**Kick-off memo: stepper servo motor with holding brake**

Builders of gantries, small routers and labelling machines buy plain stepper motors from us for vertical axes, then add feedback and a brake themselves. We will sell them one closed-loop stepper servo motor with a built-in holding brake, without its drive. Plan for 20,000 a year.

What it must do:

- Hold 4.5 N m with 6 A in both phases, on our customers' two-phase drives (30 to 80 V, 1.8° full steps). It works at up to 1,000 rpm.
- Hold 4.5 N m at the shaft when all power is lost. A 24 V line releases the brake, and may sag by 10%.
- Report position as those drives expect: 1,000 lines, two channels, 5 V RS-422, on a male HD15 plug. Phase and brake leads have free ends.
- Carry a belt pull of 220 N, 20 mm in front of the flange, and 60 N along the shaft either way, for 20,000 hours at 1,000 rpm.

What it must fit:

- Our customers' brackets: M6 socket-head screws without washers on the NEMA 34 hole square, 69.6 mm, and a 60 mm recess 2 mm deep in place of that standard's 73 mm.
- Pulleys for a 14 h6 shaft, 40 mm long, with a 5 mm key to DIN 6885.
- A space 86 mm square and 165 mm deep behind the flange. On one side, cable outlets may reach 65 mm from the shaft's axis.
- Mass: 4 kg at most.

It runs bolted to a metal bracket in 40 °C air, with full current on all day, among dry dust (IP40).

Works cost, with leads: 65 euros at most. Tooling may be spread over three years.

We have our own press, winding and machining lines. Our foundry, plastics, rubber, powder-metal, forging, extrusion, sheet-metal, spring and electronics suppliers are the usual ones for a motor maker.

# The design

## What the belt, drive and bracket ask

The belt pulls 20 mm in front of the flange. With bearing centres 9.5 and 72 mm behind it, the front bearing carries 220 × 92 / 62.5 = 324 N and the rear one 104 N. The 1.8° step needs 360 / (4 × 1.8) = 50 rotor teeth. Full current all day makes heat the second load case: 2 × 6² × 0.36 ohm = 26 W cold, about 34 W warm.

## Spending the 86 mm on iron

| Choice | Taken | Alternative, and why it loses |
|---|---|---|
| Torque | Direct drive, hybrid rotor | A smaller motor with gears adds play, and one motor step is no longer 1.8° at the shaft |
| Stator support | Bare stack clamped between two shields | A 3 mm sleeve inside 86 mm cuts the 4.6 mm yoke to 1.8; half of an 8.5 mm pole needs about 4.25 |
| Rear order | Encoder, then brake | With the brake first, the code disc sits 50 mm or more behind the rear bearing's centre, not 20.5 |
| Brake | Springs close it on two friction faces | One face needs 708 N for the torque that two give with 354 N |
| Housings | Die-cast | Milling from bar saves tooling, but cuts most of each block to chips 20,000 times a year |

The cost aim settles the last row, and also favours the bare stack, which saves a housing.

Behind the flange, the corners are cut back for the M6 heads. At the flange the wall is 5.2 mm from each screw's axis, and the head's radius is 5.

## Keeping a 0.08 mm air gap

The stator has eight poles with six teeth each, and a 54 mm bore. The rotor is 53.84 mm: two 19.5 mm cores with a 3 mm magnet between them. The shaft is stainless 303, because a magnetic shaft would short the magnet.

Each shield has a 53.98 mm spigot that enters the honed bore, turned in one setting with its bearing seat. The rotor's teeth are ground on the shaft, between centres. Even so, tolerances may use an estimated 0.07 of the 0.08 mm. The last 0.01 must also cover a warmer rotor, so they must be summed piece by piece before release.

Both cores use one lamination. Its teeth lie 1.8° from the keyway, so turning the rear core over gives the half-pitch offset, and one die serves both.

## Shaft and bearings

Two 6202 bearings sit in the shields. A wave washer pushes the rear one forward with (3.8 − 1.7) × 29 = 61 N. The front one is bonded in, so it locates the shaft both ways.

- Front bearing, with 60 + 61 N of thrust: 0.56 × 324 + 1.95 × 121 = 417 N. With a rating of 7.65 kN, (7,650 / 417)³ = 6,170 million turns, or about 100,000 hours.
- Bending at the front bearing: 220 × 29.5 / 331 = 20 MPa. Tripled for the shoulder's notch it is 60, against a fatigue strength of about 240.
- Torsion at the brake hub's keyway, taking the 9.5 mm circle left inside it: 16 × 6,400 / (π × 9.5³) = 38 MPa.

Four M3 tie screws at 0.9 N m clamp with about 1,500 N each. At 40 mm radius and a friction of 0.15, that resists 36 N m. The motor puts 4.5 on these joints, and the brake about 6.4.

## A brake that closes when the power goes

Six springs of 59 N press an armature on a lining ring of 58/46 mm. Torque is 2 × 0.35 × 354 × 0.026 = 6.4 N m. With the lining glazed to 0.28 and the gap worn from 0.15 to 0.3 mm, it is 2 × 0.28 × 342 × 0.026 = 5.0 N m.

The disc floats on a 22-tooth spline, so both faces share the load. Its play lets a braked shaft turn 0.4°; above half the brake's torque, the armature's play on its spacers can add 0.5°. Three ground spacers set the gap and take the armature's torque.

The coil has 1,060 turns and 44 ohm, so it draws 13 W cold. Hot and at 21.6 V it should pull in across 0.31 mm, an estimate with almost nothing over the worn gap.

## Reading 1,000 lines beside a brake

A 39 mm nickel code disc runs in a forked read head. Dowels locate the board, and pegs locate the head. The head gives one plain 5 V signal a channel, so a line driver on the board turns each into an RS-422 pair. The board is open at the bottom, so it slides in over the hub and disc. A felt ring round the shaft keeps lining dust out.

## Heat and leads

On its bracket the winding should reach about 102 °C and the encoder room about 90 °C. Phase and brake connectors are therefore rated for 125 °C, and the encoder's for 105 °C. The phase and encoder cables share one large hood; the brake cable has a small one. Ribs in the hoods squeeze rubber grommets on the cables, so a pull stops there.

## Materials and processes

| Pieces | Material | Process, and what it asks |
|---|---|---|
| Shields, encoder housing, brake cover | Aluminium A380 | Die casting: draft, cored lobes, stock on turned faces |
| Stator and rotor laminations | M400-50A, 0.5 mm | Progressive dies: half-sheared pegs join the sheets |
| Shaft | Stainless 303 | Turned, milled, ground: reliefs at shoulders |
| Winding frames | PA6 | Moulded: 0.8 mm walls with draft |
| Bobbin, hoods | PA6-GF30 | Moulded |
| Joint and encoder boards | FR4 | Etched, drilled |
| Disc hub | Aluminium 6061-T6 | Turned: bore and disc seat in one chucking |
| Armature, counter plate | Steel DC01 | Blanked, both faces ground |
| Friction disc | Bakelite lining | Hot-pressed, faced, broached |
| Brake magnet, brake hub | Sintered steel | Pressed to shape; the magnet's threads are tapped |
| Spacers | 11SMnPb30 | Turned, ends ground |
| Brake springs | Spring steel | Coiled |
| Felt ring | Felt | Die-cut |
| Grommets | NBR | Moulded |

Bearings, magnet, code disc, read head, line driver, connectors, keys, screws and the HD15 lead are bought.

## Order of assembly and service

1. Wind the stator in its frames and solder on the joint board. Build and grind the rotor.
2. Close stator and rotor between the shields, then magnetise. Until then the rotor does not pull at the bore.
3. Fit disc hub, encoder board and plugs, then the encoder housing.
4. Fit felt ring and brake hub. Slide the brake on with 24 V applied, so its disc is free to find the spline.
5. Fit the cover, the brake's plug, grommets and hoods.

The brake lead unplugs under its hood. Changing the encoder or phase lead means taking off both hoods, the cover, brake, brake hub and encoder housing. That is the price of putting the encoder next to the bearing. On a vertical axis nothing holds the load once the brake is off, so propping the axis must be the first step in the service instructions.

## Check against the brief

- **Holding torque, 4.5 N m:** to be tested. The warm estimate is 4.6, a thin margin. If it falls short, stack and cores must grow; 18 mm of depth is free.
- **1.8° steps:** met, 50 teeth.
- **1,000 rpm:** to be tested. At 833 Hz and an estimated 3 mH, 6 A would need 94 V, so current and torque fall below their standstill values. The torque left on 30 V must be worked out and put to the buyer.
- **Brake, 4.5 N m without power:** met by calculation, 5.0 N m worn and glazed. At that friction 4.5 needs 309 of the 342 N, so the springs' load tolerance must be held within 9%. With springs that weak, friction must stay at 0.28 or more. Axes with a hanging load are usually proved at 1.3 times that load: 5.85 for 4.5 N m, which a worn, glazed brake misses. The buyer must agree to a data-sheet limit of 4.5 / 1.3 = 3.46 N m at the shaft, or springs and coil must be made stronger.
- **Release at 24 V less 10%:** to be tested hot and worn. With 0.01 mm in hand, a coil of thicker wire, and its extra heat, must be worked out first.
- **Feedback and leads:** met for 1,000 lines, HD15 and free ends on the others. RS-422 comes from the encoder board's line driver, and is to be tested with the encoder room hot.
- **220 N and 60 N for 20,000 hours:** met for fatigue; grease life is to be worked out for the bearings' temperature, then tested. A 60 N push can overcome the washer and take up the front bearing's play.
- **Bracket and pulley:** met if the screws sit within 0.2 mm of their holes' centres. The pilot is 60 mm and 1.6 high, the shaft 14 mm and 40 long. M6 heads, centred in their holes, have about 0.2 mm to spare, hence no washers. The holes allow 0.5 off centre, where a head fouls the wall: the buyer must confirm the brackets' hole tolerance, or the corners must be cut deeper.
- **Space:** met, 86 mm square, 147 mm deep, 56.9 mm from the axis at the large hood.
- **Mass, 4 kg:** met; 3.4 kg is planned, and the pieces add up to about 3.6.
- **Full current in 40 °C air:** to be tested, and only on a bracket.
- **IP40:** to be tested. Only the bearing's shield closes the shaft opening, and it does not stop oil.
- **65 euros:** not costed; it must be, with three years' tooling, before tools are ordered. Castings, the bare stack and the shared rotor lamination serve it.

design.py (build123d, millimetres) builds the pieces and their assembly, and ends with product, the parts list, where each made piece names the folder of its shop programs. Its other words: bodies: what moves as one, the first standing still; joins: how the copies of a body hold; joints: a tree, each at 0 in the pose drawn; after: joints that move first; flexible: thin and springy; stops: copies that meet at the end of a range; springs: their two ends; cables: drawn only; order: each copy with the way it comes from, and how far; show: about six seconds of the product at work; stands: false if it is held, hung or bolted down; mounted: what a wall, door or bench holds; in_place: wound, tied or threaded where it sits; carries: the load of its use; yearly: how many are made in a year; spec: the ratings, loads, sizes and flows of such a product; drives: what moves each axis; tools: tool points with their payload. Part 1 of 3:

FILE: design.py
"""Closed-loop hybrid stepper motor, 86 mm frame, 4.5 N m, with encoder and holding brake.

Pieces on the axis are built along z, which points out of the flange; their y is up in the product.
"""
import functools
import math

from build123d import *


# ---- Frame
FRAME = 86
HALF = FRAME / 2
FLANGE_T, FLANGE_R = 10, 5
MOUNT_PITCH, MOUNT_D = 69.6, 7  # NEMA 34 hole square
PILOT_D, PILOT_H = 60, 1.6
DISH_OUT, DISH_IN, DISH_DEPTH, DISH_RIB, DISH_BLEND = 53, 40, 3, 3.5, 0.6  # ribbed ring groove in the pilot
SHAFT_HOLE = 18
LOBE_ACROSS, LOBE_R, RELIEF_R = 25.2, 4.5, 4  # the eight lobes beside the relieved corners, which clear the heads of ISO 4762 M6 mounting screws
LOBE_OUT, RELIEF = HALF - LOBE_R, LOBE_ACROSS + LOBE_R
TIE_LOBES = [(LOBE_ACROSS, LOBE_OUT), (-LOBE_OUT, LOBE_ACROSS), (-LOBE_ACROSS, -LOBE_OUT), (LOBE_OUT, -LOBE_ACROSS)]
FREE_LOBES = [(-x, y) for x, y in TIE_LOBES]
NOTCH_W, NOTCH_DEPTH = 9, 4.5
FRONT_L, STACK_L, REAR_L, HOUSING_L, COVER_L = 20, 46, 16, 21, 44
STACK_Z = -FRONT_L  # the front face of each section
REAR_Z = STACK_Z - STACK_L
HOUSING_Z = REAR_Z - REAR_L
COVER_Z = HOUSING_Z - HOUSING_L

# ---- Die castings
STOCK = 0.5  # on turned faces
DRAFT, CORE_DRAFT = 0.75, 1.75  # outside and inside
WALL, ROOM_R = 4.2, 2  # the shields' wall and inside corners
ROOM = HALF - WALL
ROOM_CORNER = 34  # centre of the wall's inner arc behind each relieved corner
FRONT_ROOM, REAR_ROOM, HOUSING_ROOM = 16, 13, 17.5  # depths
SPIGOT_D, SPIGOT_H, SPIGOT_BORE, SPIGOT_RELIEF = 53.98, 1, 49, 0.5  # centres a shield in the stator bore
BOSS_D, FRONT_BOSS, SEAT_RELIEF = 41, 4, 29.5  # round the bearing seats
RIB_W, RIB_H, RIB_R = 2.5, 4, 0.9  # inside the front shield
CORED_D, LOBE_WEB, HEAD_WEB = 5.2, 5.5, 3  # lobes are cored down to a web, which is tapped or bears a head
LEAD_IN = 0.3
REGISTER_D, REGISTER_PLAY, REGISTER_H, REGISTER_W = 81, 0.06, 2, 3  # rear shield into encoder housing
REAR_HOLE, WALL_HOLE = 20, 15  # round the shaft
WAY_W, WAY_FROM, WAY_TO, WAY_L = 19, 30, 37.2, 11  # cable way under the large hood
HOOD_SEAT = 42.4  # milled top of rear shield and encoder housing
POST_X, POST_D, POST_H = 26, 7, 5  # carry the encoder board
DOWEL_POST_Y, DOWEL_POST_D = -8, 5  # their dowels set the board true to the shaft
DOWEL_D, DOWEL_FIT, DOWEL_L, DOWEL_DEPTH, REAMING = 2, 0.01, 8, 5, 0.1  # ISO 2338 m6 in a reamed hole
DOWEL_AT, DOWEL_HOLE, DOWEL_HOLE_L = (20.5, -40.6), 2.2, 4  # one dowel at each seam clocks shields, stack and housing
FELT_D, FELT_BORE, FELT_T, FELT_SEAT_D, FELT_SEAT = 29.8, 13, 2, 30, 1.8  # keeps lining dust out of the encoder
SINK_D, SINK_DEPTH = 6, 3.3  # for the housing screws' heads
BRAKE_BOSS_D, BRAKE_BOSS_H = 8.4, 2.5
COVER_RING_D, COVER_RING_H, BRAKE_SEAT_D = 81.4, 2, 75.2  # centres cover and brake
COVER_WALL, COVER_FLOOR, COVER_DRAFT = 2, 2.5, 1.1
COVER_EDGE, COVER_NOTCH, COVER_NOTCH_R, COVER_NOTCH_AT = 1.5, 5.5, 7, (17.5, 34.5)
COVER_KEY_W, COVER_KEY_AT, COVER_KEYWAY_W = 4, 38.3, 2.8  # a drafted rib in the cover finds a gap in the housing's ring
PAD_W, PAD_L, PAD_Y, LEAD_HOLE = 5.5, 19, 38.5, 9.5  # thread pads under the small hood; the brake's plug goes in between them
CLEAR_M3, CLEAR_M4 = 3.4, 4.5
TIE_SCREW_L, COVER_SCREW_L = 70, 45
POST_TAP = 5.2  # thread depth

# ---- Stator
SHEET = 0.5
STATOR_COUNT = round(STACK_L / SHEET)  # the die gauges the strip, and adds or drops a sheet to hold the stack within 0.25
STATOR_INSET = 0.2  # level with the drafted castings
SCORE_AT, SCORE_W, SCORE_DEPTH = 16.5, 0.8, 0.4  # two fine grooves on each side
POLES, POLE_TEETH, ROTOR_TEETH = 8, 6, 50
TOOTH_PITCH, POLE_PITCH = 360 / ROTOR_TEETH, 360 / POLES
BORE, AIR_GAP = 54, 0.08
YOKE, SHOE, POLE_W, SLOT_MOUTH = 38.2, 29.7, 8.5, 2.9
TOOTH_GAP, TOOTH_DEPTH = 2, 1
PEG_D, PEG_H = 3, 0.25  # half-sheared interlocks
LINER_PLAY, LINER_WALL, LINER_L, LINER_DRAFT = 0.05, 0.8, 22, 0.5  # winding frame
GUARD_IN, GUARD_H, CROWN_H = 28.6, 8.8, 1.55  # winding frame
WIRE, WIRE_PITCH, LANES, LAYERS = 1, 1.05, 6, 6  # 30 turns a coil, 0.36 ohm a phase
FIRST_LANE, FIRST_LAYER, FIRST_END, FIRST_BEND = 31.32, 5.85, 2.1, 1.2  # wire centres
BOARD_T = 1.6
LEAD_L = GUARD_H + BOARD_T + 1
COIL_START = (FIRST_LANE - WIRE_PITCH, 0)
COIL_FINISH = (FIRST_LANE, FIRST_LAYER + (LAYERS - 1) * WIRE_PITCH)
JOINT_OUT, JOINT_BORE, JOINT_HOLE = 38, 56.4, 1.3  # joint board
PHASE_PITCH, PHASE_AT = 3.5, 34.2  # the phase socket lies on the board's rear face, with nothing on the coils' side
PHASE_WAYS = [(k - 1.5) * PHASE_PITCH for k in range(4)]  # A+, B+, A-, B-
PHASE_SOCKET_W, PHASE_SOCKET_T, PHASE_SOCKET_H, PHASE_SOCKET_WALL, PHASE_PLUG_H = 15.7, 4.8, 8, 0.8, 5

# ---- Rotor
ROTOR_D = BORE - 2 * AIR_GAP
CORE_L, CORE_BORE = 19.5, 18
CORE_COUNT = round(CORE_L / SHEET)  # each core is held within 0.25, like the stator's stack
TOOTH_SHIFT = TOOTH_PITCH / 4  # from the keyway; the rear core is turned over, so the cores' teeth lie half a pitch apart
CORE_KEYWAY_TO = 10.8
MAGNET_D, MAGNET_BORE, MAGNET_T = 51, 18.3, 3  # out to the teeth's roots, for 4.5 N m when warm
LIGHT_D, LIGHT_R, LIGHT_COUNT, ROTOR_PEGS = 8, 17, 6, 3  # lightening holes
CORE_CLEAR = 0.5  # to the front shield's spigot; the wider gap at the rear spigot takes up the three stacks' tolerances
CORE_Z = STACK_Z - SPIGOT_H - CORE_CLEAR
MAGNET_Z = CORE_Z - CORE_L
BEARING_BORE, BEARING_D, BEARING_W, INNER_RING_D = 15, 35, 11, 21.4  # 6202-ZZ with C3 clearance, which leaves play after the press fit and with a warm rotor
BALL_CIRCLE, BALL_D = 25.3, 6
SEAT_D = 35.02  # H7: the front bearing is bonded in its seat, the rear one slides
WAVE_D, WAVE_BORE, WAVE_T, SHIM_T = 34.6, 29, 0.4, 0.3  # wave washer and its shim, behind the rear bearing
WAVE_FREE, WAVE_H = 3.8, 1.7  # free and fitted height: at 29 N/mm it gives 61 N, and 54 to 68 N over the stack's tolerance
WAVE_PRESS = 0.2
FRONT_BEARING_Z = STACK_Z + FRONT_ROOM  # front faces of the bearings
REAR_BEARING_Z = REAR_Z - 0.5
REAR_SEAT = REAR_Z - REAR_BEARING_Z + BEARING_W + WAVE_H + SHIM_T
SHAFT_D, SHAFT_OUT, SHAFT_CHAMFER = 14, 40, 0.7
KEY_ANGLE = -105
KEY_W, KEY_L, KEYWAY_W, KEYWAY_DEPTH, KEYWAY_L = 5, 25, 4.97, 3, 26  # DIN 6885, tight seat P9
END_THREAD, END_THREAD_L, END_SINK = 4, 12, 5.2
JOURNAL_D, COLLAR_D, CORE_SEAT_D = 15.005, 21, 17.98  # k5 journals, 15.001 to 15.009; the cores' seat is ground with them
DISC_SEAT_D, DISC_HUB_BORE, DISC_SEAT_Z = 13.48, 13.5, HOUSING_Z - 1
FLAT_AT, FLAT_L = 6.1, 6  # for the set screw
HUB_SEAT_D, HUB_BORE, HUB_L, HUB_Z = 11.98, 12, 11.5, COVER_Z - 1.5  # the brake hub runs clear of the housing at any stack length
HUB_KEY_W, HUB_KEY_L, HUB_KEYWAY_W, HUB_KEYWAY_DEPTH, HUB_KEYWAY_TO = 4, 10, 4.03, 2.5, 7.8  # DIN 6885; each rotor core has such a key too
CLIP_T, CLIP_GROOVE_D, CLIP_GROOVE_W, HUB_PLAY = 1, 11.5, 1.1, 0.15  # DIN 471 12 x 1
CLIP_Z = HUB_Z - HUB_L - HUB_PLAY
SHAFT_END, CENTRE_D = CLIP_Z - 3.5, 4
RELIEF_W, RELIEF_DEPTH = 1, 0.2  # grinding reliefs at the shoulders

# ---- Encoder
DISC_HUB_D, DISC_HUB_L, DISC_PILOT_D, DISC_PILOT_L, SET_SCREW_AT = 22, 9.5, 17, 1.5, 4.5
DISC_D, DISC_T = 39, 0.05  # foil, thinner than its 0.055 slits are wide
BOARD_Z = HOUSING_Z - POST_H
BOARD_W, BOARD_FROM, BOARD_TO, BOARD_CORNER, BOARD_SLOT, BOARD_HOLE = 64, -12, 28.5, 8, 24, 2.7
BOARD_FIT = 0.05  # its holes over the dowels and the head's pegs
HEAD_W, HEAD_FROM, HEAD_TO, HEAD_H = 12, 13.5, 26.5, 9  # read head
HEAD_SLOT, HEAD_SLOT_AT, HEAD_SLOT_TO = 2, 4, 21
HEAD_PINS, HEAD_PIN_HOLE = [((k - 1.5) * 2.54, 24.5) for k in range(4)], 0.8
HEAD_PEGS, HEAD_PEG_D = [(-4.2, 18.5), (4.2, 18.5)], 1.5
DRIVER_AT, DRIVER_L, DRIVER_W, DRIVER_H, DRIVER_LIFT = (-23.5, 13), 9.9, 3.9, 1.75, 0.15  # RS-422 line driver in SO-16, outside the disc's rim
DRIVER_LEADS, DRIVER_PITCH, DRIVER_ACROSS, DRIVER_LEAD_W, DRIVER_LEAD_H, DRIVER_FOOT = 8, 1.27, 6, 0.4, 1, 0.55
SOCKET_AT, ENCODER_WAYS = (23.5, 13), 6
SOCKET_PITCH, SOCKET_W, SOCKET_L, SOCKET_H, SOCKET_WALL, SOCKET_BACK, SOCKET_PIN_HOLE = 2, 14, 7.3, 4, 0.6, 1.3, 0.8  # Molex Micro-Latch 53254

# ---- Brake
# Six springs give 354 N. The lining has a static friction of 0.35 or more and holds 6.5 N m; glazed to 0.28 it holds 5.2.
# At 110 C the 13 W coil pulls in across 0.35 on 24 V and across 0.31 on 21.6 V. The gap is 0.15 new, and may wear to 0.3.
BRAKE_D, BRAKE_PCD = 75, 66
MOUNT_ANGLES, SPACER_ANGLES = (33, 147, 270), (70, 193, 310)  # uneven, so that the brake goes together and on in one position
SPRINGS, SPRING_START = 6, 50
PLATE_T, PLATE_BORE = 2.8, 26  # it also holds the felt ring in its seat
LINING_D, LINING_IN, LINING_T, LINING_RELIEF, LINING_STOCK = 58, 46, 6, 0.5, 0.3
ARMATURE_T, ARMATURE_BORE, BRAKE_GAP = 4.8, 24, 0.15
SPLINE_D, SPLINE_TEETH, SPLINE_FLANK, SPLINE_PLAY = 22, 22, 30, 0.08  # hub in the friction disc: module 1, 0.4 degrees of play
SPLINE_TIP, SPLINE_ROOT, SPLINE_LEAD, PUNCH_CHAMFER, PUNCH_LAND = 0.5, 0.75, 0.8, 35, 0.2  # lead-in at both ends of hub and disc
SPACER_D, SPACER_BORE, SPACER_L = 6, 3.2, LINING_T + ARMATURE_T + BRAKE_GAP
GUIDE_W, FLUTE_W = 6.3, 7.6  # notches for the spacers and for the mounting screws
POT_L, POT_BORE, POT_TAP = 26, 24, 8.5  # magnet body
GROOVE_IN, GROOVE_OUT, GROOVE_DEPTH = 39, 55, 21
POCKET_D, POCKET_DEPTH, POCKET_R = 6.5, 16, 32.5
POT_SLOT_W, POT_SLOT_FROM = 10, 26  # open from end to end, for the bobbin's arm and socket
SPRING_D, SPRING_WIRE, SPRING_COILS, SPRING_FREE = 6, 1.1, 10, 20.8  # 59 N each as fitted
SPRING_L = POCKET_DEPTH + BRAKE_GAP
BOBBIN_PLAY, BOBBIN_WALL, BOBBIN_CHEEK, BOBBIN_L, BOBBIN_R, BOBBIN_CONE = 0.15, 0.9, 1.5, 19.5, 0.4, 0.2
ARM_W, ARM_TO, ARM_SOCKET_AT, ARM_HOLE = 9.5, 37, 33, 1  # the bobbin's arm carries the socket
BRAKE_WAYS = 2  # a side-entry socket of the phase socket's 125 C series, because it lies beside the winding
BRAKE_SOCKET_W = PHASE_SOCKET_W - (len(PHASE_WAYS) - BRAKE_WAYS) * PHASE_PITCH
WIRE_WAY_W, WIRE_WAY_DEPTH = 5.5, 0.6  # takes the winding's start out under its turns
WINDING_D, WINDING_WIRE, POTTING_T = 53.6, 0.28, 1.2
PLATE_SINK = 0.2  # countersunk heads lie under the face
ARMATURE_AT = PLATE_T + LINING_T
POT_AT = PLATE_T + SPACER_L
BOBBIN_AT = POT_AT + GROOVE_DEPTH - BOBBIN_L
ARM_T = BOBBIN_CHEEK - BOBBIN_CONE
ARM_AT = BOBBIN_AT + BOBBIN_L - ARM_T
BRAKE_PLUG_AT = ARM_AT - PHASE_SOCKET_T / 2

# ---- Hoods, grommets and cables
HOOD_W, HOOD_L, HOOD_H, HOOD_SKIRT, HOOD_TOP_W, HOOD_TOP_L = 35, 31, 14.5, 4.5, 24, 26.5
HOOD_Z = REAR_Z - 0.2
HOOD_SCREW_X, HOOD_SCREW_AT, HOOD_POCKET = 13.3, (7, 23), 5.8
CAP_W, CAP_L, CAP_H, CAP_SKIRT, CAP_TOP_W, CAP_TOP_L = 22, 19, 10, 5, 17.5, 16.5  # the small hood
CAP_BACK = 20.3  # from the cover's rim to the small hood's front
CAP_SCREW_X, CAP_SCREW_AT, CAP_POCKET = 8, 9.3, 4.7
HOOD_WALL, HOOD_FLOOR, HOOD_DRAFT, HOOD_EDGE = 2, 4.4, 1, 0.5
CAP_LEAD_AT = BRAKE_PLUG_AT - CAP_BACK
HOOD_ROOM_W, CAP_ROOM_W, POCKET_WALL = 18, 9, 1.3
CABLE_D, CABLE_X, CABLE_H = 6.4, 4, 4.5
BRAKE_CABLE_D, BRAKE_CABLE_H = 4.5, 5
OUTLET_W, OUTLET_H, OUTLET_R = 16.2, 8.7, 3.5
SLEEVE_D, SLEEVE_L = 7, 2.5
SQUEEZE, COLLAR_AT, COLLAR_L = 0.5, 2.3, 2.2  # grommets: 14 to 18% of the rubber round a cable
CLAMP_RIB, HOOD_RIBS, CAP_RIBS = 1.2, (5.4, 8.4), (5.4,)  # ribs behind the collar press grommet and cable on the seat
PLUG_AT, PLUG_ALONG, PLUG_DOWN = (-27, -68, 109), (0.91, -0.24, 0.34), (0.35, 0.02, -0.94)
PLUG_W, PLUG_T, PLUG_RIM, PLUG_BODY_W, PLUG_BODY_L, PLUG_TAIL = 34, 15, 3, 17, 30, 12
SHELL_W, SHELL_T, SHELL_H, SHELL_WALL, PLUG_SCREWS = 17.9, 9.3, 6, 0.5, 25  # D-sub shell size E
PIN_PITCH, PIN_ROWS = 2.29, 1.98  # HD15
SHELL_BLEND, DIMPLE_PITCH, DIMPLE_R, DIMPLE_DEPTH = 0.6, 7, 1, 0.25
BARREL_D, BARREL_L, KNOB_D, KNOB_L = 8, 17, 7, 13

UP = (Align.CENTER, Align.CENTER, Align.MIN)
DOWN = (Align.CENTER, Align.CENTER, Align.MAX)


def tan(degrees):
    return math.tan(math.radians(degrees))


def spun(point, degrees):
    """A point of the xy plane, turned about the axis."""
    c, s = math.cos(math.radians(degrees)), math.sin(math.radians(degrees))
    return (point[0] * c - point[1] * s, point[0] * s + point[1] * c)


def ring_of(radius, count, start=0):
    return [spun((radius, 0), start + k * 360 / count) for k in range(count)]


def socket_pins(ways, pitch):
    return [((k - (ways - 1) / 2) * pitch, 0) for k in range(ways)]


BRAKE_MOUNTS = [spun((BRAKE_PCD / 2, 0), angle) for angle in MOUNT_ANGLES]
BRAKE_SPACERS = [spun((BRAKE_PCD / 2, 0), angle) for angle in SPACER_ANGLES]
BRAKE_POCKETS = ring_of(POCKET_R, SPRINGS, SPRING_START)
SOCKET_PINS, BRAKE_PINS = socket_pins(ENCODER_WAYS, SOCKET_PITCH), socket_pins(BRAKE_WAYS, PHASE_PITCH)
ARM_HOLES = [(x, ARM_SOCKET_AT) for x, _ in BRAKE_PINS]
MOUNT_HOLES = [(x * MOUNT_PITCH / 2, y * MOUNT_PITCH / 2) for x, y in ((1, 1), (-1, 1), (-1, -1), (1, -1))]
POSTS = [(-POST_X, 0), (POST_X, 0)]
DOWEL_POSTS = [(x, DOWEL_POST_Y) for x, _ in POSTS]
COIL_LEADS = [[spun(end, k * POLE_PITCH) for end in (COIL_START, COIL_FINISH)] for k in range(POLES)]


# ---------------------------------------------------------------- shared sketches and features
def profile(*points):
    """A half section (radius, z), to be revolved about z."""
    with BuildSketch(Plane.XZ) as half:
        with BuildLine():
            Polyline(*points, close=True)
        make_face()
    return half.sketch


def outline(z, inset=0):
    """The body's section: a square with its corners relieved for the mounting bolts."""
    with BuildSketch(Plane.XY.offset(z)) as cross:
        Rectangle(FRAME - 2 * inset, 2 * (RELIEF - inset))
        Rectangle(2 * (RELIEF - inset), FRAME - 2 * inset)
        fillet(cross.vertices().filter_by(lambda v: abs(abs(v.X) - abs(v.Y)) > 1), LOBE_R - inset)
        fillet(cross.vertices().filter_by(lambda v: abs(abs(v.X) - abs(v.Y)) < 1), RELIEF_R + inset)
    return cross.sketch


def octagon(z, half_width):
    with BuildSketch(Plane.XY.offset(z)) as shape:
        RegularPolygon(half_width, POLES, major_radius=False, rotation=POLE_PITCH / 2)
    return shape.sketch


def circles(z, points, d):
    with BuildSketch(Plane.XY.offset(z)) as shape:
        with Locations(*points):
            Circle(d / 2)
    return shape.sketch


def rim_notches(z, angles, width):
    """Three round-ended notches from the brake's screw circle out through its rim."""
    with BuildSketch(Plane.XY.offset(z)) as shape:
        with Locations(*(Rot(0, 0, angle) * Pos(BRAKE_PCD / 2 + width / 2, 0) for angle in angles)):
            SlotCenterToCenter(width, width)
    return shape.sketch


def drilled(d, depth):
    """The depth of a tap drill's full diameter under a blind thread."""
    return depth + 0.3 * d


def blind_hole(d, drill, depth):
    """A hole that is finished to d after its drill, from z = 0 down."""
    core, floor = drill / 2, drilled(d, depth)
    with BuildPart() as hole:
        revolve(profile((0, 0), (d / 2, 0), (d / 2, -depth), (core, -depth), (core, -floor), (0, -floor - core / tan(70))), Axis.Z)
    return hole.part


def tapped_hole(d, pitch, depth):
    return blind_hole(d, d - pitch, depth)


def dowel_seat():
    return blind_hole(DOWEL_D, DOWEL_D - REAMING, DOWEL_DEPTH)


def from_behind(z, points):
    """Places on a rear face, for features that go in toward the flange."""
    return [Location((x, y, z), (180, 0, 0)) for x, y in points]


def drafted_outline(length):
    """A casting's outside, from its parting face just before z = 0 back to z = -length."""
    with BuildPart() as body:
        extrude(outline(-STOCK), length + STOCK, taper=DRAFT)
        mirror(about=Plane.XY, mode=Mode.REPLACE)
    return body.part


def cored_room(z, way, depth):
    """The room of a casting, from its open face at z. Its wall is even, with a boss in each lobe."""
    with BuildPart() as room:
        with BuildSketch(Plane.XY.offset(way * z - STOCK)) as section:
            Rectangle(2 * ROOM, 2 * ROOM)
            with GridLocations(2 * ROOM_CORNER, 2 * ROOM_CORNER, 2, 2):
                Circle(RELIEF_R + WALL, mode=Mode.SUBTRACT)
            with Locations(*TIE_LOBES, *FREE_LOBES):
                Circle(LOBE_R, mode=Mode.SUBTRACT)
            fillet(section.vertices(), ROOM_R)
        extrude(amount=depth + STOCK, taper=CORE_DRAFT)
        fillet(room.edges().group_by(Axis.Z)[-1], 1)
        if way < 0:
            mirror(about=Plane.XY, mode=Mode.REPLACE)
    return room.part


def lobe_cores(lobes, start, floor):
    r, tip = CORED_D / 2, CORED_D / 2 - abs(floor - start) * tan(CORE_DRAFT)
    with BuildPart() as core:
        revolve(profile((0, start), (r, start), (tip, floor), (0, floor)), Axis.Z)
        fillet(core.edges().filter_by(GeomType.CIRCLE).sort_by(SortBy.RADIUS)[0], 0.5)
    with BuildPart() as cores:
        with Locations(*lobes):
            add(core.part)
    return cores.part


def shield_hub(z, way, depth, boss, seat):
    """Spigot ring and bearing boss as cast, standing on the floor of a shield's room."""
    at = lambda r, d: (r, z + way * d)
    top, lean = -SPIGOT_H - STOCK, lambda h: h * tan(CORE_DRAFT)
    out, bore, rim, seat_r = SPIGOT_D / 2 + STOCK, SPIGOT_BORE / 2, BOSS_D / 2, BEARING_D / 2 - STOCK / 2
    with BuildPart() as hub:
        root = lean(depth - top)
        revolve(profile(at(bore, top), at(out, top), at(out + root, depth - 0.8), at(out + root + 0.8, depth), at(bore - root - 0.6, depth), at(bore - root, depth - 0.6)), Axis.Z)
        root = lean(depth - boss)
        floor = seat - STOCK
        revolve(profile(at(seat_r, boss), at(rim, boss), at(rim + root, depth - 0.6), at(rim + root + 0.6, depth), at(0, depth + 0.5), at(0, floor), at(seat_r - lean(seat - boss), floor)), Axis.Z)
    return hub.part


def shield_rib():
    """From the bearing boss to the wall; it hangs from the room's floor, z = 0, with rounded roots."""
    half, lean, foot = RIB_W / 2, RIB_H * tan(3), RIB_W / 2 + 2 * RIB_R
    with BuildPart() as rib:
        with BuildSketch(Plane.YZ.offset(BOSS_D / 2 - 0.5)) as section:
            side = [(foot, 0.3), (half, 0), (half - lean, -RIB_H)]
            Polygon(*[(-y, z) for y, z in side], *side[::-1], align=None)
            fillet(section.vertices().filter_by(lambda v: v.Y < 0.1), RIB_R)
        extrude(amount=ROOM + 2 - BOSS_D / 2)
    return rib.part


def shield_turning(z, way, boss, seat):
    """What the lathe takes from a shield's stack side: face, spigot and bearing seat."""
    at = lambda r, d: (r, z + way * d)
    r, b = SPIGOT_D / 2, SEAT_D / 2
    with BuildPart() as chips:
        revolve(profile(at(FRAME, 0), at(r + 4, 0), at(r + 2, SPIGOT_RELIEF), at(r, SPIGOT_RELIEF), at(r, LEAD_IN - SPIGOT_H), at(r - LEAD_IN, -SPIGOT_H),
                        at(0, -SPIGOT_H), at(0, -3), at(FRAME, -3)), Axis.Z)
        revolve(profile(at(0, boss - 0.2), at(b + 0.7, boss - 0.2), at(b, boss + 0.5), at(b, seat), at(0, seat)), Axis.Z)
    return chips.part


# ---------------------------------------------------------------- die castings
@functools.cache
def front_shield_body():
    with BuildPart() as body:
        with BuildSketch(Plane.XY.offset(STOCK)):
            RectangleRounded(FRAME, FRAME, FLANGE_R)
        extrude(amount=-FLANGE_T - STOCK, taper=DRAFT)
        extrude(outline(STOCK), -FRONT_L - 2 * STOCK, taper=DRAFT)
    return body.part


@functools.cache
def front_shield_casting():
    with BuildPart() as casting:
        add(front_shield_body())
        with BuildSketch(Plane.XY.offset(STOCK)):
            Circle(PILOT_D / 2 + STOCK)
        extrude(amount=PILOT_H - STOCK, taper=5)
        with BuildSketch(Plane.XY.offset(PILOT_H)) as dish:
            Circle(DISH_OUT / 2)
            Circle(DISH_IN / 2, mode=Mode.SUBTRACT)
            for angle in (45, 135):
                Rectangle(FRAME, DISH_RIB, rotation=angle, mode=Mode.SUBTRACT)
            fillet(dish.vertices(), 1)
        extrude(amount=-DISH_DEPTH, taper=5, mode=Mode.SUBTRACT)
        fillet(casting.edges(Select.LAST).group_by(Axis.Z)[0], DISH_BLEND)
        fillet([edge for wire in casting.faces().sort_by(Axis.Z)[-1].inner_wires() for edge in wire.edges()], DISH_BLEND)
        with BuildSketch(Plane.XY.offset(STOCK)):  # notches for the tie screws' heads
            for k in range(4):
                with Locations(Rot(0, 0, 90 * k) * Pos(LOBE_ACROSS, HALF)):
                    SlotCenterToCenter(2 * LOBE_R, NOTCH_W, rotation=90)
        extrude(amount=-NOTCH_DEPTH - STOCK, taper=3, mode=Mode.SUBTRACT)
        extrude(circles(STOCK, MOUNT_HOLES, MOUNT_D - STOCK), -FLANGE_T - STOCK, taper=2, mode=Mode.SUBTRACT)
        add(cored_room(STACK_Z, 1, FRONT_ROOM), mode=Mode.SUBTRACT)
        add(shield_hub(STACK_Z, 1, FRONT_ROOM, FRONT_BOSS, FRONT_ROOM))
        with Locations((0, 0, FRONT_BEARING_Z)):
            with PolarLocations(0, POLES):
                add(shield_rib())
        floor = FRONT_BEARING_Z - STOCK
        revolve(profile((0, floor), (SEAT_RELIEF / 2, floor), (SEAT_RELIEF / 2 - 0.2, FRONT_BEARING_Z + 1), (SHAFT_HOLE / 2 + 0.3, FRONT_BEARING_Z + 1),
                        (SHAFT_HOLE / 2, PILOT_H), (0, PILOT_H)), Axis.Z, mode=Mode.SUBTRACT)  # the seat's floor touches the outer ring only
        add(lobe_cores(FREE_LOBES, STACK_Z - STOCK, FRONT_BEARING_Z), mode=Mode.SUBTRACT)  # these take the stack's pegs
        add(lobe_cores(TIE_LOBES, STACK_Z - STOCK, -NOTCH_DEPTH - HEAD_WEB), mode=Mode.SUBTRACT)
    return casting.part


def make_front_shield():
    r = PILOT_D / 2
    with BuildPart() as shield:
        add(front_shield_casting())
        add(shield_turning(STACK_Z, 1, FRONT_BOSS, FRONT_ROOM), mode=Mode.SUBTRACT)
        revolve(profile((FRAME, 0), (r, 0), (r, PILOT_H - LEAD_IN), (r - 2 * LEAD_IN, PILOT_H + LEAD_IN), (FRAME, PILOT_H + LEAD_IN)), Axis.Z, mode=Mode.SUBTRACT)
        extrude(circles(0, MOUNT_HOLES, MOUNT_D), -FLANGE_T, mode=Mode.SUBTRACT)
        extrude(circles(0, TIE_LOBES, CLEAR_M3), -FRONT_L, mode=Mode.SUBTRACT)
        with Locations(*from_behind(STACK_Z, [DOWEL_AT])):
            add(dowel_seat(), mode=Mode.SUBTRACT)
    return shield.part


def hood_holes(at):
    """The two M2.5 threads through the top wall, at z = at."""
    with BuildPart() as holes:
        with BuildSketch(Plane.XZ.offset(-HALF)):
            with Locations((-HOOD_SCREW_X, at), (HOOD_SCREW_X, at)):
                Circle(2.5 / 2)
        extrude(amount=HALF - YOKE + 0.3)
    return holes.part


REAR_HOOD_HOLES = HOOD_Z - HOOD_SCREW_AT[0] - REAR_Z
HOUSING_HOOD_HOLES = HOOD_Z - HOOD_SCREW_AT[1] - HOUSING_Z


@functools.cache
def rear_shield_body():
    with BuildPart() as body:
        extrude(outline(-REAR_L - STOCK), REAR_L + 2 * STOCK, taper=DRAFT)
    return body.part


@functools.cache
def rear_shield_casting():
    back = -REAR_L - STOCK
    with BuildPart() as casting:
        add(rear_shield_body())
        add(cored_room(0, -1, REAR_ROOM), mode=Mode.SUBTRACT)
        add(shield_hub(0, -1, REAR_ROOM, 0, REAR_SEAT))
        with BuildSketch(Plane.XY.offset(back)):  # register ring, open at the cable way
            Circle(REGISTER_D / 2 + STOCK)
            Circle(REGISTER_D / 2 - REGISTER_W, mode=Mode.SUBTRACT)
            Rectangle(WAY_W + 3, FRAME, align=(Align.CENTER, Align.MIN), mode=Mode.SUBTRACT)
        extrude(amount=STOCK - REGISTER_H, taper=5)
        extrude(circles(back, POSTS, POST_D), -POST_H, taper=3)
        extrude(circles(back, DOWEL_POSTS, DOWEL_POST_D), -POST_H, taper=3)
        with BuildSketch(Plane.XY.offset(-REAR_ROOM)):  # window for the phase socket
            with Locations((0, (WAY_FROM + WAY_TO) / 2)):
                RectangleRounded(WAY_W, WAY_TO - WAY_FROM, 1.5)
        extrude(amount=back + REAR_ROOM, taper=3, mode=Mode.SUBTRACT)
        extrude(circles(-REAR_ROOM, [(0, 0)], REAR_HOLE), back + REAR_ROOM, taper=4, mode=Mode.SUBTRACT)
        add(lobe_cores(TIE_LOBES, back, -LOBE_WEB), mode=Mode.SUBTRACT)
        add(lobe_cores(FREE_LOBES, STOCK, LOBE_WEB - REAR_L), mode=Mode.SUBTRACT)
    return casting.part


def make_rear_shield():
    r, top = (REGISTER_D - REGISTER_PLAY) / 2, -REAR_L - REGISTER_H
    with BuildPart() as shield:
        add(rear_shield_casting())
        add(shield_turning(0, -1, 0, REAR_SEAT), mode=Mode.SUBTRACT)
        revolve(profile((FRAME, -REAR_L), (r, -REAR_L), (r, top + LEAD_IN), (r - 2 * LEAD_IN, top - LEAD_IN), (FRAME, top - LEAD_IN)), Axis.Z, mode=Mode.SUBTRACT)
        split(bisect_by=Plane.XY.offset(-REAR_L - POST_H), keep=Keep.TOP)
        split(bisect_by=Plane.XZ.offset(-HOOD_SEAT), keep=Keep.TOP)
        extrude(circles(0, TIE_LOBES + FREE_LOBES, 3), -REAR_L, mode=Mode.SUBTRACT)  # M3
        with Locations(*from_behind(-REAR_L - POST_H, POSTS)):
            add(tapped_hole(2.5, 0.45, POST_TAP), mode=Mode.SUBTRACT)
        with Locations(Pos(*DOWEL_AT), *from_behind(-REAR_L, [DOWEL_AT]), *from_behind(-REAR_L - POST_H, DOWEL_POSTS)):
            add(dowel_seat(), mode=Mode.SUBTRACT)
        add(hood_holes(REAR_HOOD_HOLES), mode=Mode.SUBTRACT)
    return shield.part


@functools.cache
def encoder_housing_body():
    with BuildPart() as body:
        add(drafted_outline(HOUSING_L + STOCK))
        extrude(circles(-HOUSING_L - STOCK, [(0, 0)], FELT_SEAT_D - STOCK), FELT_SEAT, taper=5, mode=Mode.SUBTRACT)
    return body.part


@functools.cache
def encoder_housing_casting():
    back = -HOUSING_L - STOCK
    with BuildPart() as casting:
        add(encoder_housing_body())
        add(cored_room(0, -1, HOUSING_ROOM), mode=Mode.SUBTRACT)
        with BuildSketch(Plane.XY.offset(-HOUSING_ROOM - 1)):  # bosses for the brake's screws
            with Locations(*BRAKE_MOUNTS):
                Circle(BRAKE_BOSS_D / 2)
        extrude(amount=BRAKE_BOSS_H + 1, taper=3)
        inner, outer, top = BRAKE_SEAT_D / 2 - STOCK, COVER_RING_D / 2 + STOCK, -HOUSING_L - COVER_RING_H
        revolve(profile((inner, back), (outer, back), (outer - 0.15, top), (inner + 0.15, top)), Axis.Z)  # ring between cover and brake
        with BuildSketch(Plane.XY.offset(STOCK - HOUSING_L)):  # gap for the cover's rib
            with Locations((0, -(inner + outer) / 2)):
                Rectangle(COVER_KEYWAY_W, outer - inner + 1)
        extrude(amount=-COVER_RING_H - STOCK, taper=-5, mode=Mode.SUBTRACT)
        with BuildSketch(Plane.XY.offset(STOCK)):  # cable way up into the hood
            with Locations((0, HALF - 2)):
                Rectangle(WAY_W, 10)
        extrude(amount=-WAY_L - STOCK, taper=2, mode=Mode.SUBTRACT)
        extrude(circles(-HOUSING_ROOM, [(0, 0)], WALL_HOLE - 1), back + HOUSING_ROOM, taper=4, mode=Mode.SUBTRACT)
        add(lobe_cores(FREE_LOBES, STOCK, SINK_DEPTH + HEAD_WEB - HOUSING_L), mode=Mode.SUBTRACT)
        add(lobe_cores(TIE_LOBES, STOCK, LOBE_WEB - HOUSING_L), mode=Mode.SUBTRACT)
        extrude(circles(back, FREE_LOBES, SINK_D + 0.3), SINK_DEPTH + STOCK, taper=3, mode=Mode.SUBTRACT)
    return casting.part


def make_encoder_housing():
    r, ring, seat, top = REGISTER_D / 2, COVER_RING_D / 2, BRAKE_SEAT_D / 2, -HOUSING_L - COVER_RING_H
    felt = FELT_SEAT - HOUSING_L
    with BuildPart() as housing:
        add(encoder_housing_casting())
        revolve(profile((0, 1), (FRAME, 1), (FRAME, 0), (r + LEAD_IN, 0), (r, -LEAD_IN), (r, -REGISTER_H - STOCK), (0, -REGISTER_H - STOCK)), Axis.Z, mode=Mode.SUBTRACT)
        revolve(profile((FRAME, -HOUSING_L), (ring, -HOUSING_L), (ring, top + LEAD_IN), (ring - 2 * LEAD_IN, top - LEAD_IN), (FRAME, top - LEAD_IN)), Axis.Z, mode=Mode.SUBTRACT)
        revolve(profile((0, -HOUSING_ROOM), (WALL_HOLE / 2, -HOUSING_ROOM), (WALL_HOLE / 2, felt), (FELT_SEAT_D / 2, felt), (FELT_SEAT_D / 2, -HOUSING_L),
                        (seat, -HOUSING_L), (seat, top + LEAD_IN), (seat + 2 * LEAD_IN, top - LEAD_IN), (0, top - LEAD_IN)), Axis.Z, mode=Mode.SUBTRACT)
        split(bisect_by=Plane.XZ.offset(-HOOD_SEAT), keep=Keep.TOP)
        extrude(circles(0, FREE_LOBES, CLEAR_M3), -HOUSING_L, mode=Mode.SUBTRACT)
        extrude(circles(-HOUSING_L, BRAKE_MOUNTS, 4), HOUSING_L - HOUSING_ROOM + BRAKE_BOSS_H, mode=Mode.SUBTRACT)
        extrude(circles(0, TIE_LOBES, 3), -HOUSING_L, mode=Mode.SUBTRACT)  # M3
        extrude(circles(0, [DOWEL_AT], DOWEL_HOLE), -DOWEL_HOLE_L, mode=Mode.SUBTRACT)
        add(hood_holes(HOUSING_HOOD_HOLES), mode=Mode.SUBTRACT)
    return housing.part


# The small hood's seat on the cover's drafted top: x across, y toward the flange, z up.
CAP_SEAT = Pos(0, HALF - (CAP_BACK + STOCK) * tan(DRAFT), -CAP_BACK) * Rot(-DRAFT, 0, 0) * Plane((0, 0, 0), (-1, 0, 0), (0, 1, 0)).location
CAP_SCREWS = [(x, -CAP_SCREW_AT) for x in (-CAP_SCREW_X, CAP_SCREW_X)]


def cover_corners(z, wall=0):
    """The cover's four screw notches, grown by a wall."""
    (x, y), radius = COVER_NOTCH_AT, COVER_NOTCH_R + wall
    with BuildSketch(Plane.XY.offset(z)) as corners:
        for k in range(4):
            with Locations(Rot(0, 0, 90 * k) * Pos(x - wall, y - wall)):
                RectangleRounded(4 * radius, 4 * radius, radius, align=(Align.MIN, Align.MIN))
    return corners.sketch


@functools.cache
def brake_cover_body():
    with BuildPart() as body:
        add(drafted_outline(COVER_L))
        fillet(body.edges().group_by(Axis.Z)[0], COVER_EDGE)
    return body.part


@functools.cache
def brake_cover_casting():
    floor = COVER_FLOOR - COVER_L
    with BuildPart() as room:
        extrude(outline(STOCK, COVER_WALL), floor - STOCK, taper=COVER_DRAFT)
        fillet(room.edges().group_by(Axis.Z)[0], 1)
        extrude(cover_corners(floor, COVER_WALL + 0.3), COVER_NOTCH, taper=3, mode=Mode.SUBTRACT)
        with BuildSketch(Plane.XY.offset(floor)):
            with Locations((-CAP_SCREW_X, PAD_Y), (CAP_SCREW_X, PAD_Y)):
                Rectangle(PAD_W, 6, align=(Align.CENTER, Align.MIN))
        extrude(amount=PAD_L, taper=COVER_DRAFT, mode=Mode.SUBTRACT)
        with BuildSketch(Plane.XY.offset(floor)):
            with Locations((0, -COVER_KEY_AT)):
                Rectangle(COVER_KEY_W, 6, align=(Align.CENTER, Align.MAX))
        extrude(amount=STOCK - floor, taper=COVER_DRAFT, mode=Mode.SUBTRACT)
    with BuildPart() as casting:
        add(brake_cover_body())
        add(room.part, mode=Mode.SUBTRACT)
        extrude(cover_corners(-COVER_L), COVER_NOTCH, taper=3, mode=Mode.SUBTRACT)
    return casting.part


def make_brake_cover():
    with BuildPart() as cover:
        add(brake_cover_casting())
        split(bisect_by=Plane.XY, keep=Keep.BOTTOM)
        extrude(circles(-COVER_L, TIE_LOBES, CLEAR_M3), COVER_NOTCH + COVER_FLOOR, mode=Mode.SUBTRACT)
        with BuildSketch(Plane(CAP_SEAT)):
            with Locations(*CAP_SCREWS):
                Circle(2 / 2)
            with Locations((0, -CAP_LEAD_AT)):
                Circle(LEAD_HOLE / 2)
        extrude(amount=6, both=True, mode=Mode.SUBTRACT)
    return cover.part


# ---------------------------------------------------------------- stator
def slot_corners(inset=0):
    """The winding slot between the pole on x and the next one."""
    near, far, side = SHOE + inset, YOKE - inset, POLE_W / 2 + inset
    half = [(near, near * tan(POLE_PITCH / 2)), (near, side), (far, side), (far, far * tan(POLE_PITCH / 2))]
    return half + [spun((x, -y), POLE_PITCH) for x, y in half[2:0:-1]]


def slots(z, inset=0):
    with BuildSketch(Plane.XY.offset(z)) as shape:
        for k in range(POLES):
            Polygon(*(spun(p, k * POLE_PITCH) for p in slot_corners(inset)), align=None)
    return shape.sketch


def slot_mouths(z, width):
    with BuildSketch(Plane.XY.offset(z)) as shape:
        with PolarLocations(SHOE, POLES, POLE_PITCH / 2):
            Rectangle(10, width)
    return shape.sketch


STATOR_GAPS = [k * POLE_PITCH + (n - (POLE_TEETH - 2) / 2) * TOOTH_PITCH for k in range(POLES) for n in range(POLE_TEETH - 1)]
ROTOR_PEG_PLACES = ring_of(LIGHT_R, ROTOR_PEGS, 180 / LIGHT_COUNT)


def make_stator_lamination():
    with BuildPart() as lamination:
        with BuildSketch():
            add(outline(0, STATOR_INSET))
            add(slots(0), mode=Mode.SUBTRACT)
            add(slot_mouths(0, SLOT_MOUTH), mode=Mode.SUBTRACT)
            Circle(BORE / 2, mode=Mode.SUBTRACT)
            with Locations(*(Rot(0, 0, angle) * Pos(BORE / 2, 0) for angle in STATOR_GAPS)):
                Rectangle(2 * TOOTH_DEPTH, TOOTH_GAP, mode=Mode.SUBTRACT)
            with PolarLocations(HALF - STATOR_INSET, 4):
                with Locations((0, -SCORE_AT), (0, SCORE_AT)):
                    Rectangle(2 * SCORE_DEPTH, SCORE_W, mode=Mode.SUBTRACT)
            with Locations(*TIE_LOBES):
                Circle(CLEAR_M3 / 2, mode=Mode.SUBTRACT)
            with Locations(DOWEL_AT):
                Circle(DOWEL_HOLE / 2, mode=Mode.SUBTRACT)
        extrude(amount=SHEET)
        extrude(circles(SHEET, FREE_LOBES, PEG_D), PEG_H)
        extrude(circles(0, FREE_LOBES, PEG_D), PEG_H, mode=Mode.SUBTRACT)
    return lamination.part


@functools.cache
def winding_frame_plugs():
    """The eight slot liners before they are hollowed."""
    with BuildPart() as plugs:
        extrude(slots(0, LINER_PLAY), LINER_L, dir=(0, 0, -1), taper=LINER_DRAFT)
    return plugs.part


def make_winding_frame():
    """Insulates half of each slot, and guards the end turns. The stack's face is z = 0."""
    lean, inset = GUARD_H * tan(LINER_DRAFT), LINER_PLAY + LINER_WALL
    with BuildPart() as frame:
        extrude(octagon(0, YOKE), GUARD_H, taper=LINER_DRAFT)
        extrude(octagon(GUARD_H, GUARD_IN + lean), -GUARD_H, taper=LINER_DRAFT, mode=Mode.SUBTRACT)
        with BuildSketch(Plane.XY.offset(GUARD_H)):  # trough for the end turns
            add(octagon(0, YOKE - inset + 2 * lean))
            add(octagon(0, GUARD_IN + LINER_WALL - lean), mode=Mode.SUBTRACT)
        extrude(amount=LINER_WALL - GUARD_H, taper=LINER_DRAFT, mode=Mode.SUBTRACT)
        with BuildSketch(Plane.XY.offset(LINER_WALL)):  # the first layer bends over these crowns
            with PolarLocations((GUARD_IN + YOKE) / 2, POLES):
                Rectangle(YOKE - GUARD_IN - LINER_WALL, POLE_W + 0.7)
        extrude(amount=CROWN_H - LINER_WALL, taper=5)
        add(winding_frame_plugs())
        extrude(slots(LINER_WALL, inset - 0.01), LINER_L + LINER_WALL, dir=(0, 0, -1), taper=LINER_DRAFT, mode=Mode.SUBTRACT)
        extrude(slot_mouths(GUARD_H, SLOT_MOUTH + 1), -GUARD_H - LINER_L, taper=LINER_DRAFT, mode=Mode.SUBTRACT)  # for the winding needle
    return frame.part


def coil_corners():
    """The wire's corners and their radii, round the pole on x. It changes lane at the front and layer at the rear."""
    lane = lambda n: FIRST_LANE + n * WIRE_PITCH
    tip, end = -STACK_L / 2 - LEAD_L, STACK_L / 2 + FIRST_END
    corners = [(Vector(*COIL_START, tip), 0), (Vector(*COIL_START, -end), FIRST_BEND), (Vector(lane(0), -FIRST_LAYER, -end), FIRST_BEND)]
    for layer in range(LAYERS):
        y, z, r = (size + layer * WIRE_PITCH for size in (FIRST_LAYER, end, FIRST_BEND))
        lanes = list(range(LANES))[::-1 if layer % 2 else 1]
        for here, there in zip(lanes, lanes[1:]):
            back = y + WIRE_PITCH * (there == lanes[-1])
            corners += [(Vector(lane(here), -y, z), r), (Vector(lane(there), y, z), r), (Vector(lane(there), y, -z), r), (Vector(lane(there), -back, -z), r)]
    return corners[:-2] + [(Vector(*COIL_FINISH, tip), 0)]


def make_coil():
    corners = coil_corners()
    with BuildPart() as coil:
        with BuildLine() as wire:
            last = corners[0][0]
            for (before, _), (corner, radius), (after, _) in zip(corners, corners[1:], corners[2:]):
                come, go = (corner - before).normalized(), (after - corner).normalized()
                back = radius * tan(come.get_angle(go) / 2)
                Line(last, corner - come * back)
                last = corner + go * back
                TangentArc(corner - come * back, last, tangent=come)
            Line(last, corners[-1][0])
        with BuildSketch(Plane(corners[0][0])):
            Circle(WIRE / 2)
        sweep(path=wire.wire())
    return coil.part


def make_joint_board():
    with BuildPart() as board:
        with BuildSketch():
            add(octagon(0, JOINT_OUT))
            Circle(JOINT_BORE / 2, mode=Mode.SUBTRACT)
            with Locations(*(end for ends in COIL_LEADS for end in ends)):
                Circle(JOINT_HOLE / 2, mode=Mode.SUBTRACT)
        extrude(amount=BOARD_T)
    return board.part


def phase_mouth(z, press=0):
    """The socket's opening, with a keyway to one side."""
    with BuildSketch(Plane.XY.offset(z)) as mouth:
        Rectangle(PHASE_SOCKET_W - 2 * PHASE_SOCKET_WALL + press, PHASE_SOCKET_T - 2 * PHASE_SOCKET_WALL)
        with Locations((PHASE_PITCH, 0)):
            Rectangle(PHASE_PITCH / 2, PHASE_SOCKET_T / 2, align=(Align.CENTER, Align.MAX))
    return mouth.sketch


def make_phase_socket():
    with BuildPart() as socket:
        Box(PHASE_SOCKET_W, PHASE_SOCKET_T, PHASE_SOCKET_H, align=UP)
        extrude(phase_mouth(2 * PHASE_SOCKET_WALL), PHASE_SOCKET_H, mode=Mode.SUBTRACT)
    return socket.part


def make_phase_plug():
    """Its wires leave the head sideways, along y."""
    with BuildPart() as plug:
        with Locations((0, 0, PHASE_SOCKET_H)):
            Box(PHASE_SOCKET_W, PHASE_SOCKET_T, PHASE_PLUG_H, align=UP)
        extrude(phase_mouth(PHASE_SOCKET_H, 0.03), 2 * PHASE_SOCKET_WALL - PHASE_SOCKET_H)
        chamfer(plug.edges().group_by(Axis.Z)[0], LEAD_IN)
    return plug.part


# ---------------------------------------------------------------- rotor
def make_rotor_lamination():
    with BuildPart() as lamination:
        with BuildSketch():
            Circle(ROTOR_D / 2)
            with PolarLocations(ROTOR_D / 2, ROTOR_TEETH, TOOTH_SHIFT):
                Rectangle(2 * TOOTH_DEPTH, TOOTH_GAP, mode=Mode.SUBTRACT)
            Circle(CORE_BORE / 2, mode=Mode.SUBTRACT)
            Rectangle(CORE_KEYWAY_TO, HUB_KEYWAY_W, align=(Align.MIN, Align.CENTER), mode=Mode.SUBTRACT)
            with PolarLocations(LIGHT_R, LIGHT_COUNT):
                Circle(LIGHT_D / 2, mode=Mode.SUBTRACT)
        extrude(amount=SHEET)
        extrude(circles(SHEET, ROTOR_PEG_PLACES, PEG_D), PEG_H)
        extrude(circles(0, ROTOR_PEG_PLACES, PEG_D), PEG_H, mode=Mode.SUBTRACT)
    return lamination.part


# The shaft's steps from the tip back: diameter, and the z at which each ends.
SHAFT_STEPS = [(SHAFT_D, FRONT_BEARING_Z), (JOURNAL_D, FRONT_BEARING_Z - BEARING_W), (COLLAR_D, CORE_Z), (CORE_SEAT_D, REAR_BEARING_Z),
               (JOURNAL_D, DISC_SEAT_Z), (DISC_SEAT_D, HUB_Z), (HUB_SEAT_D, SHAFT_END)]

# A relief's diameter and its shoulder. The first lies before its shoulder, the others behind theirs.
SHAFT_RELIEFS = [(SHAFT_STEPS[seat][0] - 2 * RELIEF_DEPTH, SHAFT_STEPS[shoulder][1]) for seat, shoulder in ((1, 1), (3, 2), (4, 3), (5, 4), (6, 5))]
FLAT_Z, HUB_KEY_Z = DISC_SEAT_Z - SET_SCREW_AT, HUB_Z - HUB_L / 2
CORE_KEYS_Z = [CORE_Z - CORE_L / 2, MAGNET_Z - MAGNET_T - CORE_L / 2]


def shaft_outline():
    """(radius, z) from tip to tail, with a lead-in on each seat."""
    points, start = [(SHAFT_D / 2 - SHAFT_CHAMFER, SHAFT_OUT)], SHAFT_OUT
    for k, (d, end) in enumerate(SHAFT_STEPS):
        r = d / 2
        points += [(r, start - SHAFT_CHAMFER if k < 2 else start)]
        points += [(r, end + LEAD_IN), (r - LEAD_IN, end)] if k > 2 else [(r, end)]
        start = end
    return points


def make_shaft():
    with BuildPart() as shaft:
        revolve(profile((0, SHAFT_OUT), *shaft_outline(), (0, SHAFT_END)), Axis.Z)
        grooves = [(d, z, RELIEF_W if k == 0 else -RELIEF_W) for k, (d, z) in enumerate(SHAFT_RELIEFS)] + [(CLIP_GROOVE_D, CLIP_Z, -CLIP_GROOVE_W)]
        for d, z, width in grooves:
            revolve(profile((d / 2, z), (COLLAR_D, z), (COLLAR_D, z + width), (d / 2, z + width)), Axis.Z, mode=Mode.SUBTRACT)
        with Locations((0, 0, SHAFT_END)):
            Cone(CENTRE_D / 2, 0, CENTRE_D / 2 / tan(30), align=UP, mode=Mode.SUBTRACT)
        with Locations((0, 0, SHAFT_OUT)):
            add(tapped_hole(END_THREAD, 0.7, END_THREAD_L), mode=Mode.SUBTRACT)
            Cone(0, END_SINK / 2, END_SINK / 2, align=DOWN, mode=Mode.SUBTRACT)
        with BuildSketch(Plane.YZ.offset(SHAFT_D / 2 - KEYWAY_DEPTH)):
            with Locations((0, SHAFT_OUT)):
                SlotOverall(2 * KEYWAY_L, KEYWAY_W, rotation=90)
        with BuildSketch(Plane.YZ.offset(HUB_BORE / 2 - HUB_KEYWAY_DEPTH)):
            with Locations((0, HUB_KEY_Z)):
                SlotOverall(HUB_KEY_L, HUB_KEY_W, rotation=90)
        with BuildSketch(Plane.YZ.offset(CORE_BORE / 2 - HUB_KEYWAY_DEPTH)):
            with Locations(*((0, z) for z in CORE_KEYS_Z)):
                SlotOverall(HUB_KEY_L, HUB_KEY_W, rotation=90)
        with BuildSketch(Plane.YZ.offset(FLAT_AT)):
            with Locations((0, FLAT_Z)):
                Rectangle(SHAFT_D, FLAT_L)
        extrude(amount=KEY_W, mode=Mode.SUBTRACT)
    return shaft.part


def ring(outside, bore, height):
    with BuildPart() as part:
        with BuildSketch():
            Circle(outside / 2)
            Circle(bore / 2, mode=Mode.SUBTRACT)
        extrude(amount=height)
    return part.part


def make_rotor_magnet():
    return ring(MAGNET_D, MAGNET_BORE, MAGNET_T)


def make_bearing_inner_ring():
    with BuildPart() as inner:
        add(ring(INNER_RING_D, BEARING_BORE, BEARING_W))
        chamfer(inner.edges().filter_by(GeomType.CIRCLE).sort_by(SortBy.RADIUS)[:2], 0.6)
        with Locations((0, 0, BEARING_W / 2)):
            Torus(BALL_CIRCLE / 2, BALL_D / 2 + 0.02, mode=Mode.SUBTRACT)
    return inner.part


def make_bearing_outer_ring():
    """With its balls and shields."""
    inner, lip, out, w = INNER_RING_D / 2 + 0.1, SEAT_RELIEF / 2, BEARING_D / 2, BEARING_W
    with BuildPart() as outer:
        revolve(profile((inner, 0.3), (lip, 0.3), (lip, 0), (out - 0.6, 0), (out, 0.6), (out, w - 0.6), (out - 0.6, w), (lip, w), (lip, w - 0.3), (inner, w - 0.3)), Axis.Z)
        with Locations((0, 0, w / 2)):
            Torus(BALL_CIRCLE / 2, BALL_D / 2)
    return outer.part


def make_wave_washer():
    """Squeezed, as it sits in the motor."""
    wave = (WAVE_H + WAVE_PRESS - WAVE_T) / 2
    edge = lambda d: Edge.make_spline([(*spun((d / 2, 0), a), wave + wave * math.cos(math.radians(3 * a))) for a in range(0, 360, 10)], periodic=True)
    with BuildPart() as washer:
        extrude(Face.make_surface_from_curves(edge(WAVE_BORE), edge(WAVE_D)), amount=WAVE_T, dir=(0, 0, 1))
    return washer.part


def make_shim():
    return ring(WAVE_D, WAVE_BORE, SHIM_T)


def make_dowel_pin():
    with BuildPart() as pin:
        Cylinder((DOWEL_D + DOWEL_FIT) / 2, DOWEL_L, align=UP)
        chamfer(pin.edges().filter_by(GeomType.CIRCLE), 0.2)
    return pin.part


def make_key(width, length, edge):
    """DIN 6885 A, square, on the floor of its keyway."""
    with BuildPart() as key:
        with BuildSketch():
            SlotOverall(length, width)
        extrude(amount=width)
        chamfer(key.edges().group_by(Axis.Z)[0] + key.edges().group_by(Axis.Z)[-1], edge)
    return key.part


def make_circlip():
    inner, band, lug, gap = CLIP_GROOVE_D / 2, 1.8, 3.3, 3.3  # DIN 471
    with BuildPart() as clip:
        with BuildSketch():
            with Locations((0, 0.2 * band)):
                Circle(inner + 0.8 * band)
            with Locations((0, -0.6 * inner)):
                Rectangle(gap + 2 * lug, inner + lug, align=(Align.CENTER, Align.MAX))
            Circle(inner + lug, mode=Mode.INTERSECT)
            Circle(inner, mode=Mode.SUBTRACT)
            Rectangle(gap, inner + 2 * lug, align=(Align.CENTER, Align.MAX), mode=Mode.SUBTRACT)
            with PolarLocations(inner + lug / 2, 2, -117, 54, endpoint=True):
                Circle(0.85, mode=Mode.SUBTRACT)
        extrude(amount=CLIP_T)
    return clip.part


# ---------------------------------------------------------------- encoder
def make_disc_hub():
    bore, r, pilot, top = DISC_HUB_BORE / 2, DISC_HUB_D / 2, DISC_PILOT_D / 2, DISC_HUB_L + DISC_PILOT_L
    with BuildPart() as hub:
        revolve(profile((bore, LEAD_IN), (bore + LEAD_IN, 0), (r - LEAD_IN, 0), (r, LEAD_IN), (r, DISC_HUB_L), (pilot, DISC_HUB_L),
                        (pilot, top - LEAD_IN), (pilot - LEAD_IN, top), (bore, top)), Axis.Z)
        with BuildSketch(Plane.YZ):
            with Locations((0, SET_SCREW_AT)):
                Circle(3 / 2)
        extrude(amount=r, mode=Mode.SUBTRACT)
    return hub.part


def make_code_disc():
    return ring(DISC_D, DISC_PILOT_D + 0.05, DISC_T)


def encoder_board_corners():
    x = BOARD_W / 2
    return [(-x, BOARD_FROM), (x, BOARD_FROM), (x, BOARD_TO - BOARD_CORNER), (x - BOARD_CORNER, BOARD_TO), (BOARD_CORNER - x, BOARD_TO), (-x, BOARD_TO - BOARD_CORNER)]


def make_encoder_board():
    """Open at the bottom, so that it slides over hub and disc."""
    with BuildPart() as board:
        with BuildSketch():
            Polygon(*encoder_board_corners(), align=None)
            Circle(BOARD_SLOT / 2, mode=Mode.SUBTRACT)
            Rectangle(BOARD_SLOT, BOARD_SLOT, align=(Align.CENTER, Align.MAX), mode=Mode.SUBTRACT)
            with Locations(*POSTS):
                Circle(BOARD_HOLE / 2, mode=Mode.SUBTRACT)
            with Locations(*DOWEL_POSTS):
                Circle((DOWEL_D + BOARD_FIT) / 2, mode=Mode.SUBTRACT)
            with Locations(*HEAD_PEGS):
                Circle((HEAD_PEG_D + BOARD_FIT) / 2, mode=Mode.SUBTRACT)
            with Locations(*HEAD_PINS):
                Circle(HEAD_PIN_HOLE / 2, mode=Mode.SUBTRACT)
            with Locations(SOCKET_AT):
                with Locations(*SOCKET_PINS):
                    Circle(SOCKET_PIN_HOLE / 2, mode=Mode.SUBTRACT)
        extrude(amount=BOARD_T)
    return board.part


def make_read_head():
    """A fork: the lamp on one side of the disc, the detectors on the other. Two pegs locate it."""
    with BuildPart() as head:
        with Locations((0, HEAD_FROM)):
            Box(HEAD_W, HEAD_TO - HEAD_FROM, HEAD_H, align=(Align.CENTER, Align.MIN, Align.MIN))
        chamfer(head.edges().filter_by(Axis.Z), 1)
        with Locations((0, 0, HEAD_SLOT_AT)):
            Box(HEAD_W, 2 * HEAD_SLOT_TO, HEAD_SLOT, mode=Mode.SUBTRACT)
        extrude(circles(0, HEAD_PINS, HEAD_PIN_HOLE - 0.25), -BOARD_T - 1)
        extrude(circles(0, HEAD_PEGS, HEAD_PEG_D), -BOARD_T)
    return head.part


ENCODER_CONNECTOR = (SOCKET_W, SOCKET_L, SOCKET_H, SOCKET_WALL)
BRAKE_CONNECTOR = (BRAKE_SOCKET_W, PHASE_SOCKET_H, PHASE_SOCKET_T, PHASE_SOCKET_WALL)


def make_socket(sizes, pins, hole):
    """Side entry, open along y."""
    width, length, height, wall = sizes
    from_back = (Align.CENTER, Align.MIN, Align.MIN)
    with BuildPart() as socket:
        with Locations((0, -SOCKET_BACK)):
            Box(width, length, height, align=from_back)
        with Locations((0, SOCKET_BACK, wall)):
            Box(width - 2 * wall, length, height - 2 * wall, align=from_back, mode=Mode.SUBTRACT)
            Box(0.3 * width, length, height, align=from_back, mode=Mode.SUBTRACT)  # keyway
        extrude(circles(0, pins, hole - 0.25), -BOARD_T - 1)
    return socket.part


def make_socket_plug(sizes):
    width, length, height, wall = sizes
    from_back = (Align.CENTER, Align.MIN, Align.MIN)
    with BuildPart() as plug:
        with Locations((0, SOCKET_BACK, wall)):
            Box(width - 2 * wall + 0.03, length - 1, height - 2 * wall, align=from_back)
            Box(0.3 * width - 0.2, length - 1, height - wall, align=from_back)  # key
    return plug.part


def make_line_driver():
    """Its leads stand on the board, eight on each side."""
    with BuildPart() as driver:
        with Locations(*socket_pins(DRIVER_LEADS, DRIVER_PITCH)):
            Box(DRIVER_LEAD_W, DRIVER_ACROSS, DRIVER_LEAD_H, align=UP)
        Box(DRIVER_L, DRIVER_ACROSS - 2 * DRIVER_FOOT, DRIVER_LEAD_H - 0.2, align=UP, mode=Mode.SUBTRACT)
        with Locations((0, 0, DRIVER_LIFT)):
            Box(DRIVER_L, DRIVER_W, DRIVER_H - DRIVER_LIFT, align=UP)
    return driver.part


def make_felt_ring():
    return ring(FELT_D, FELT_BORE, FELT_T)


# ---------------------------------------------------------------- brake: z runs from the encoder housing to the rear
CSK_HEAD = 6.72  # ISO 10642 M3
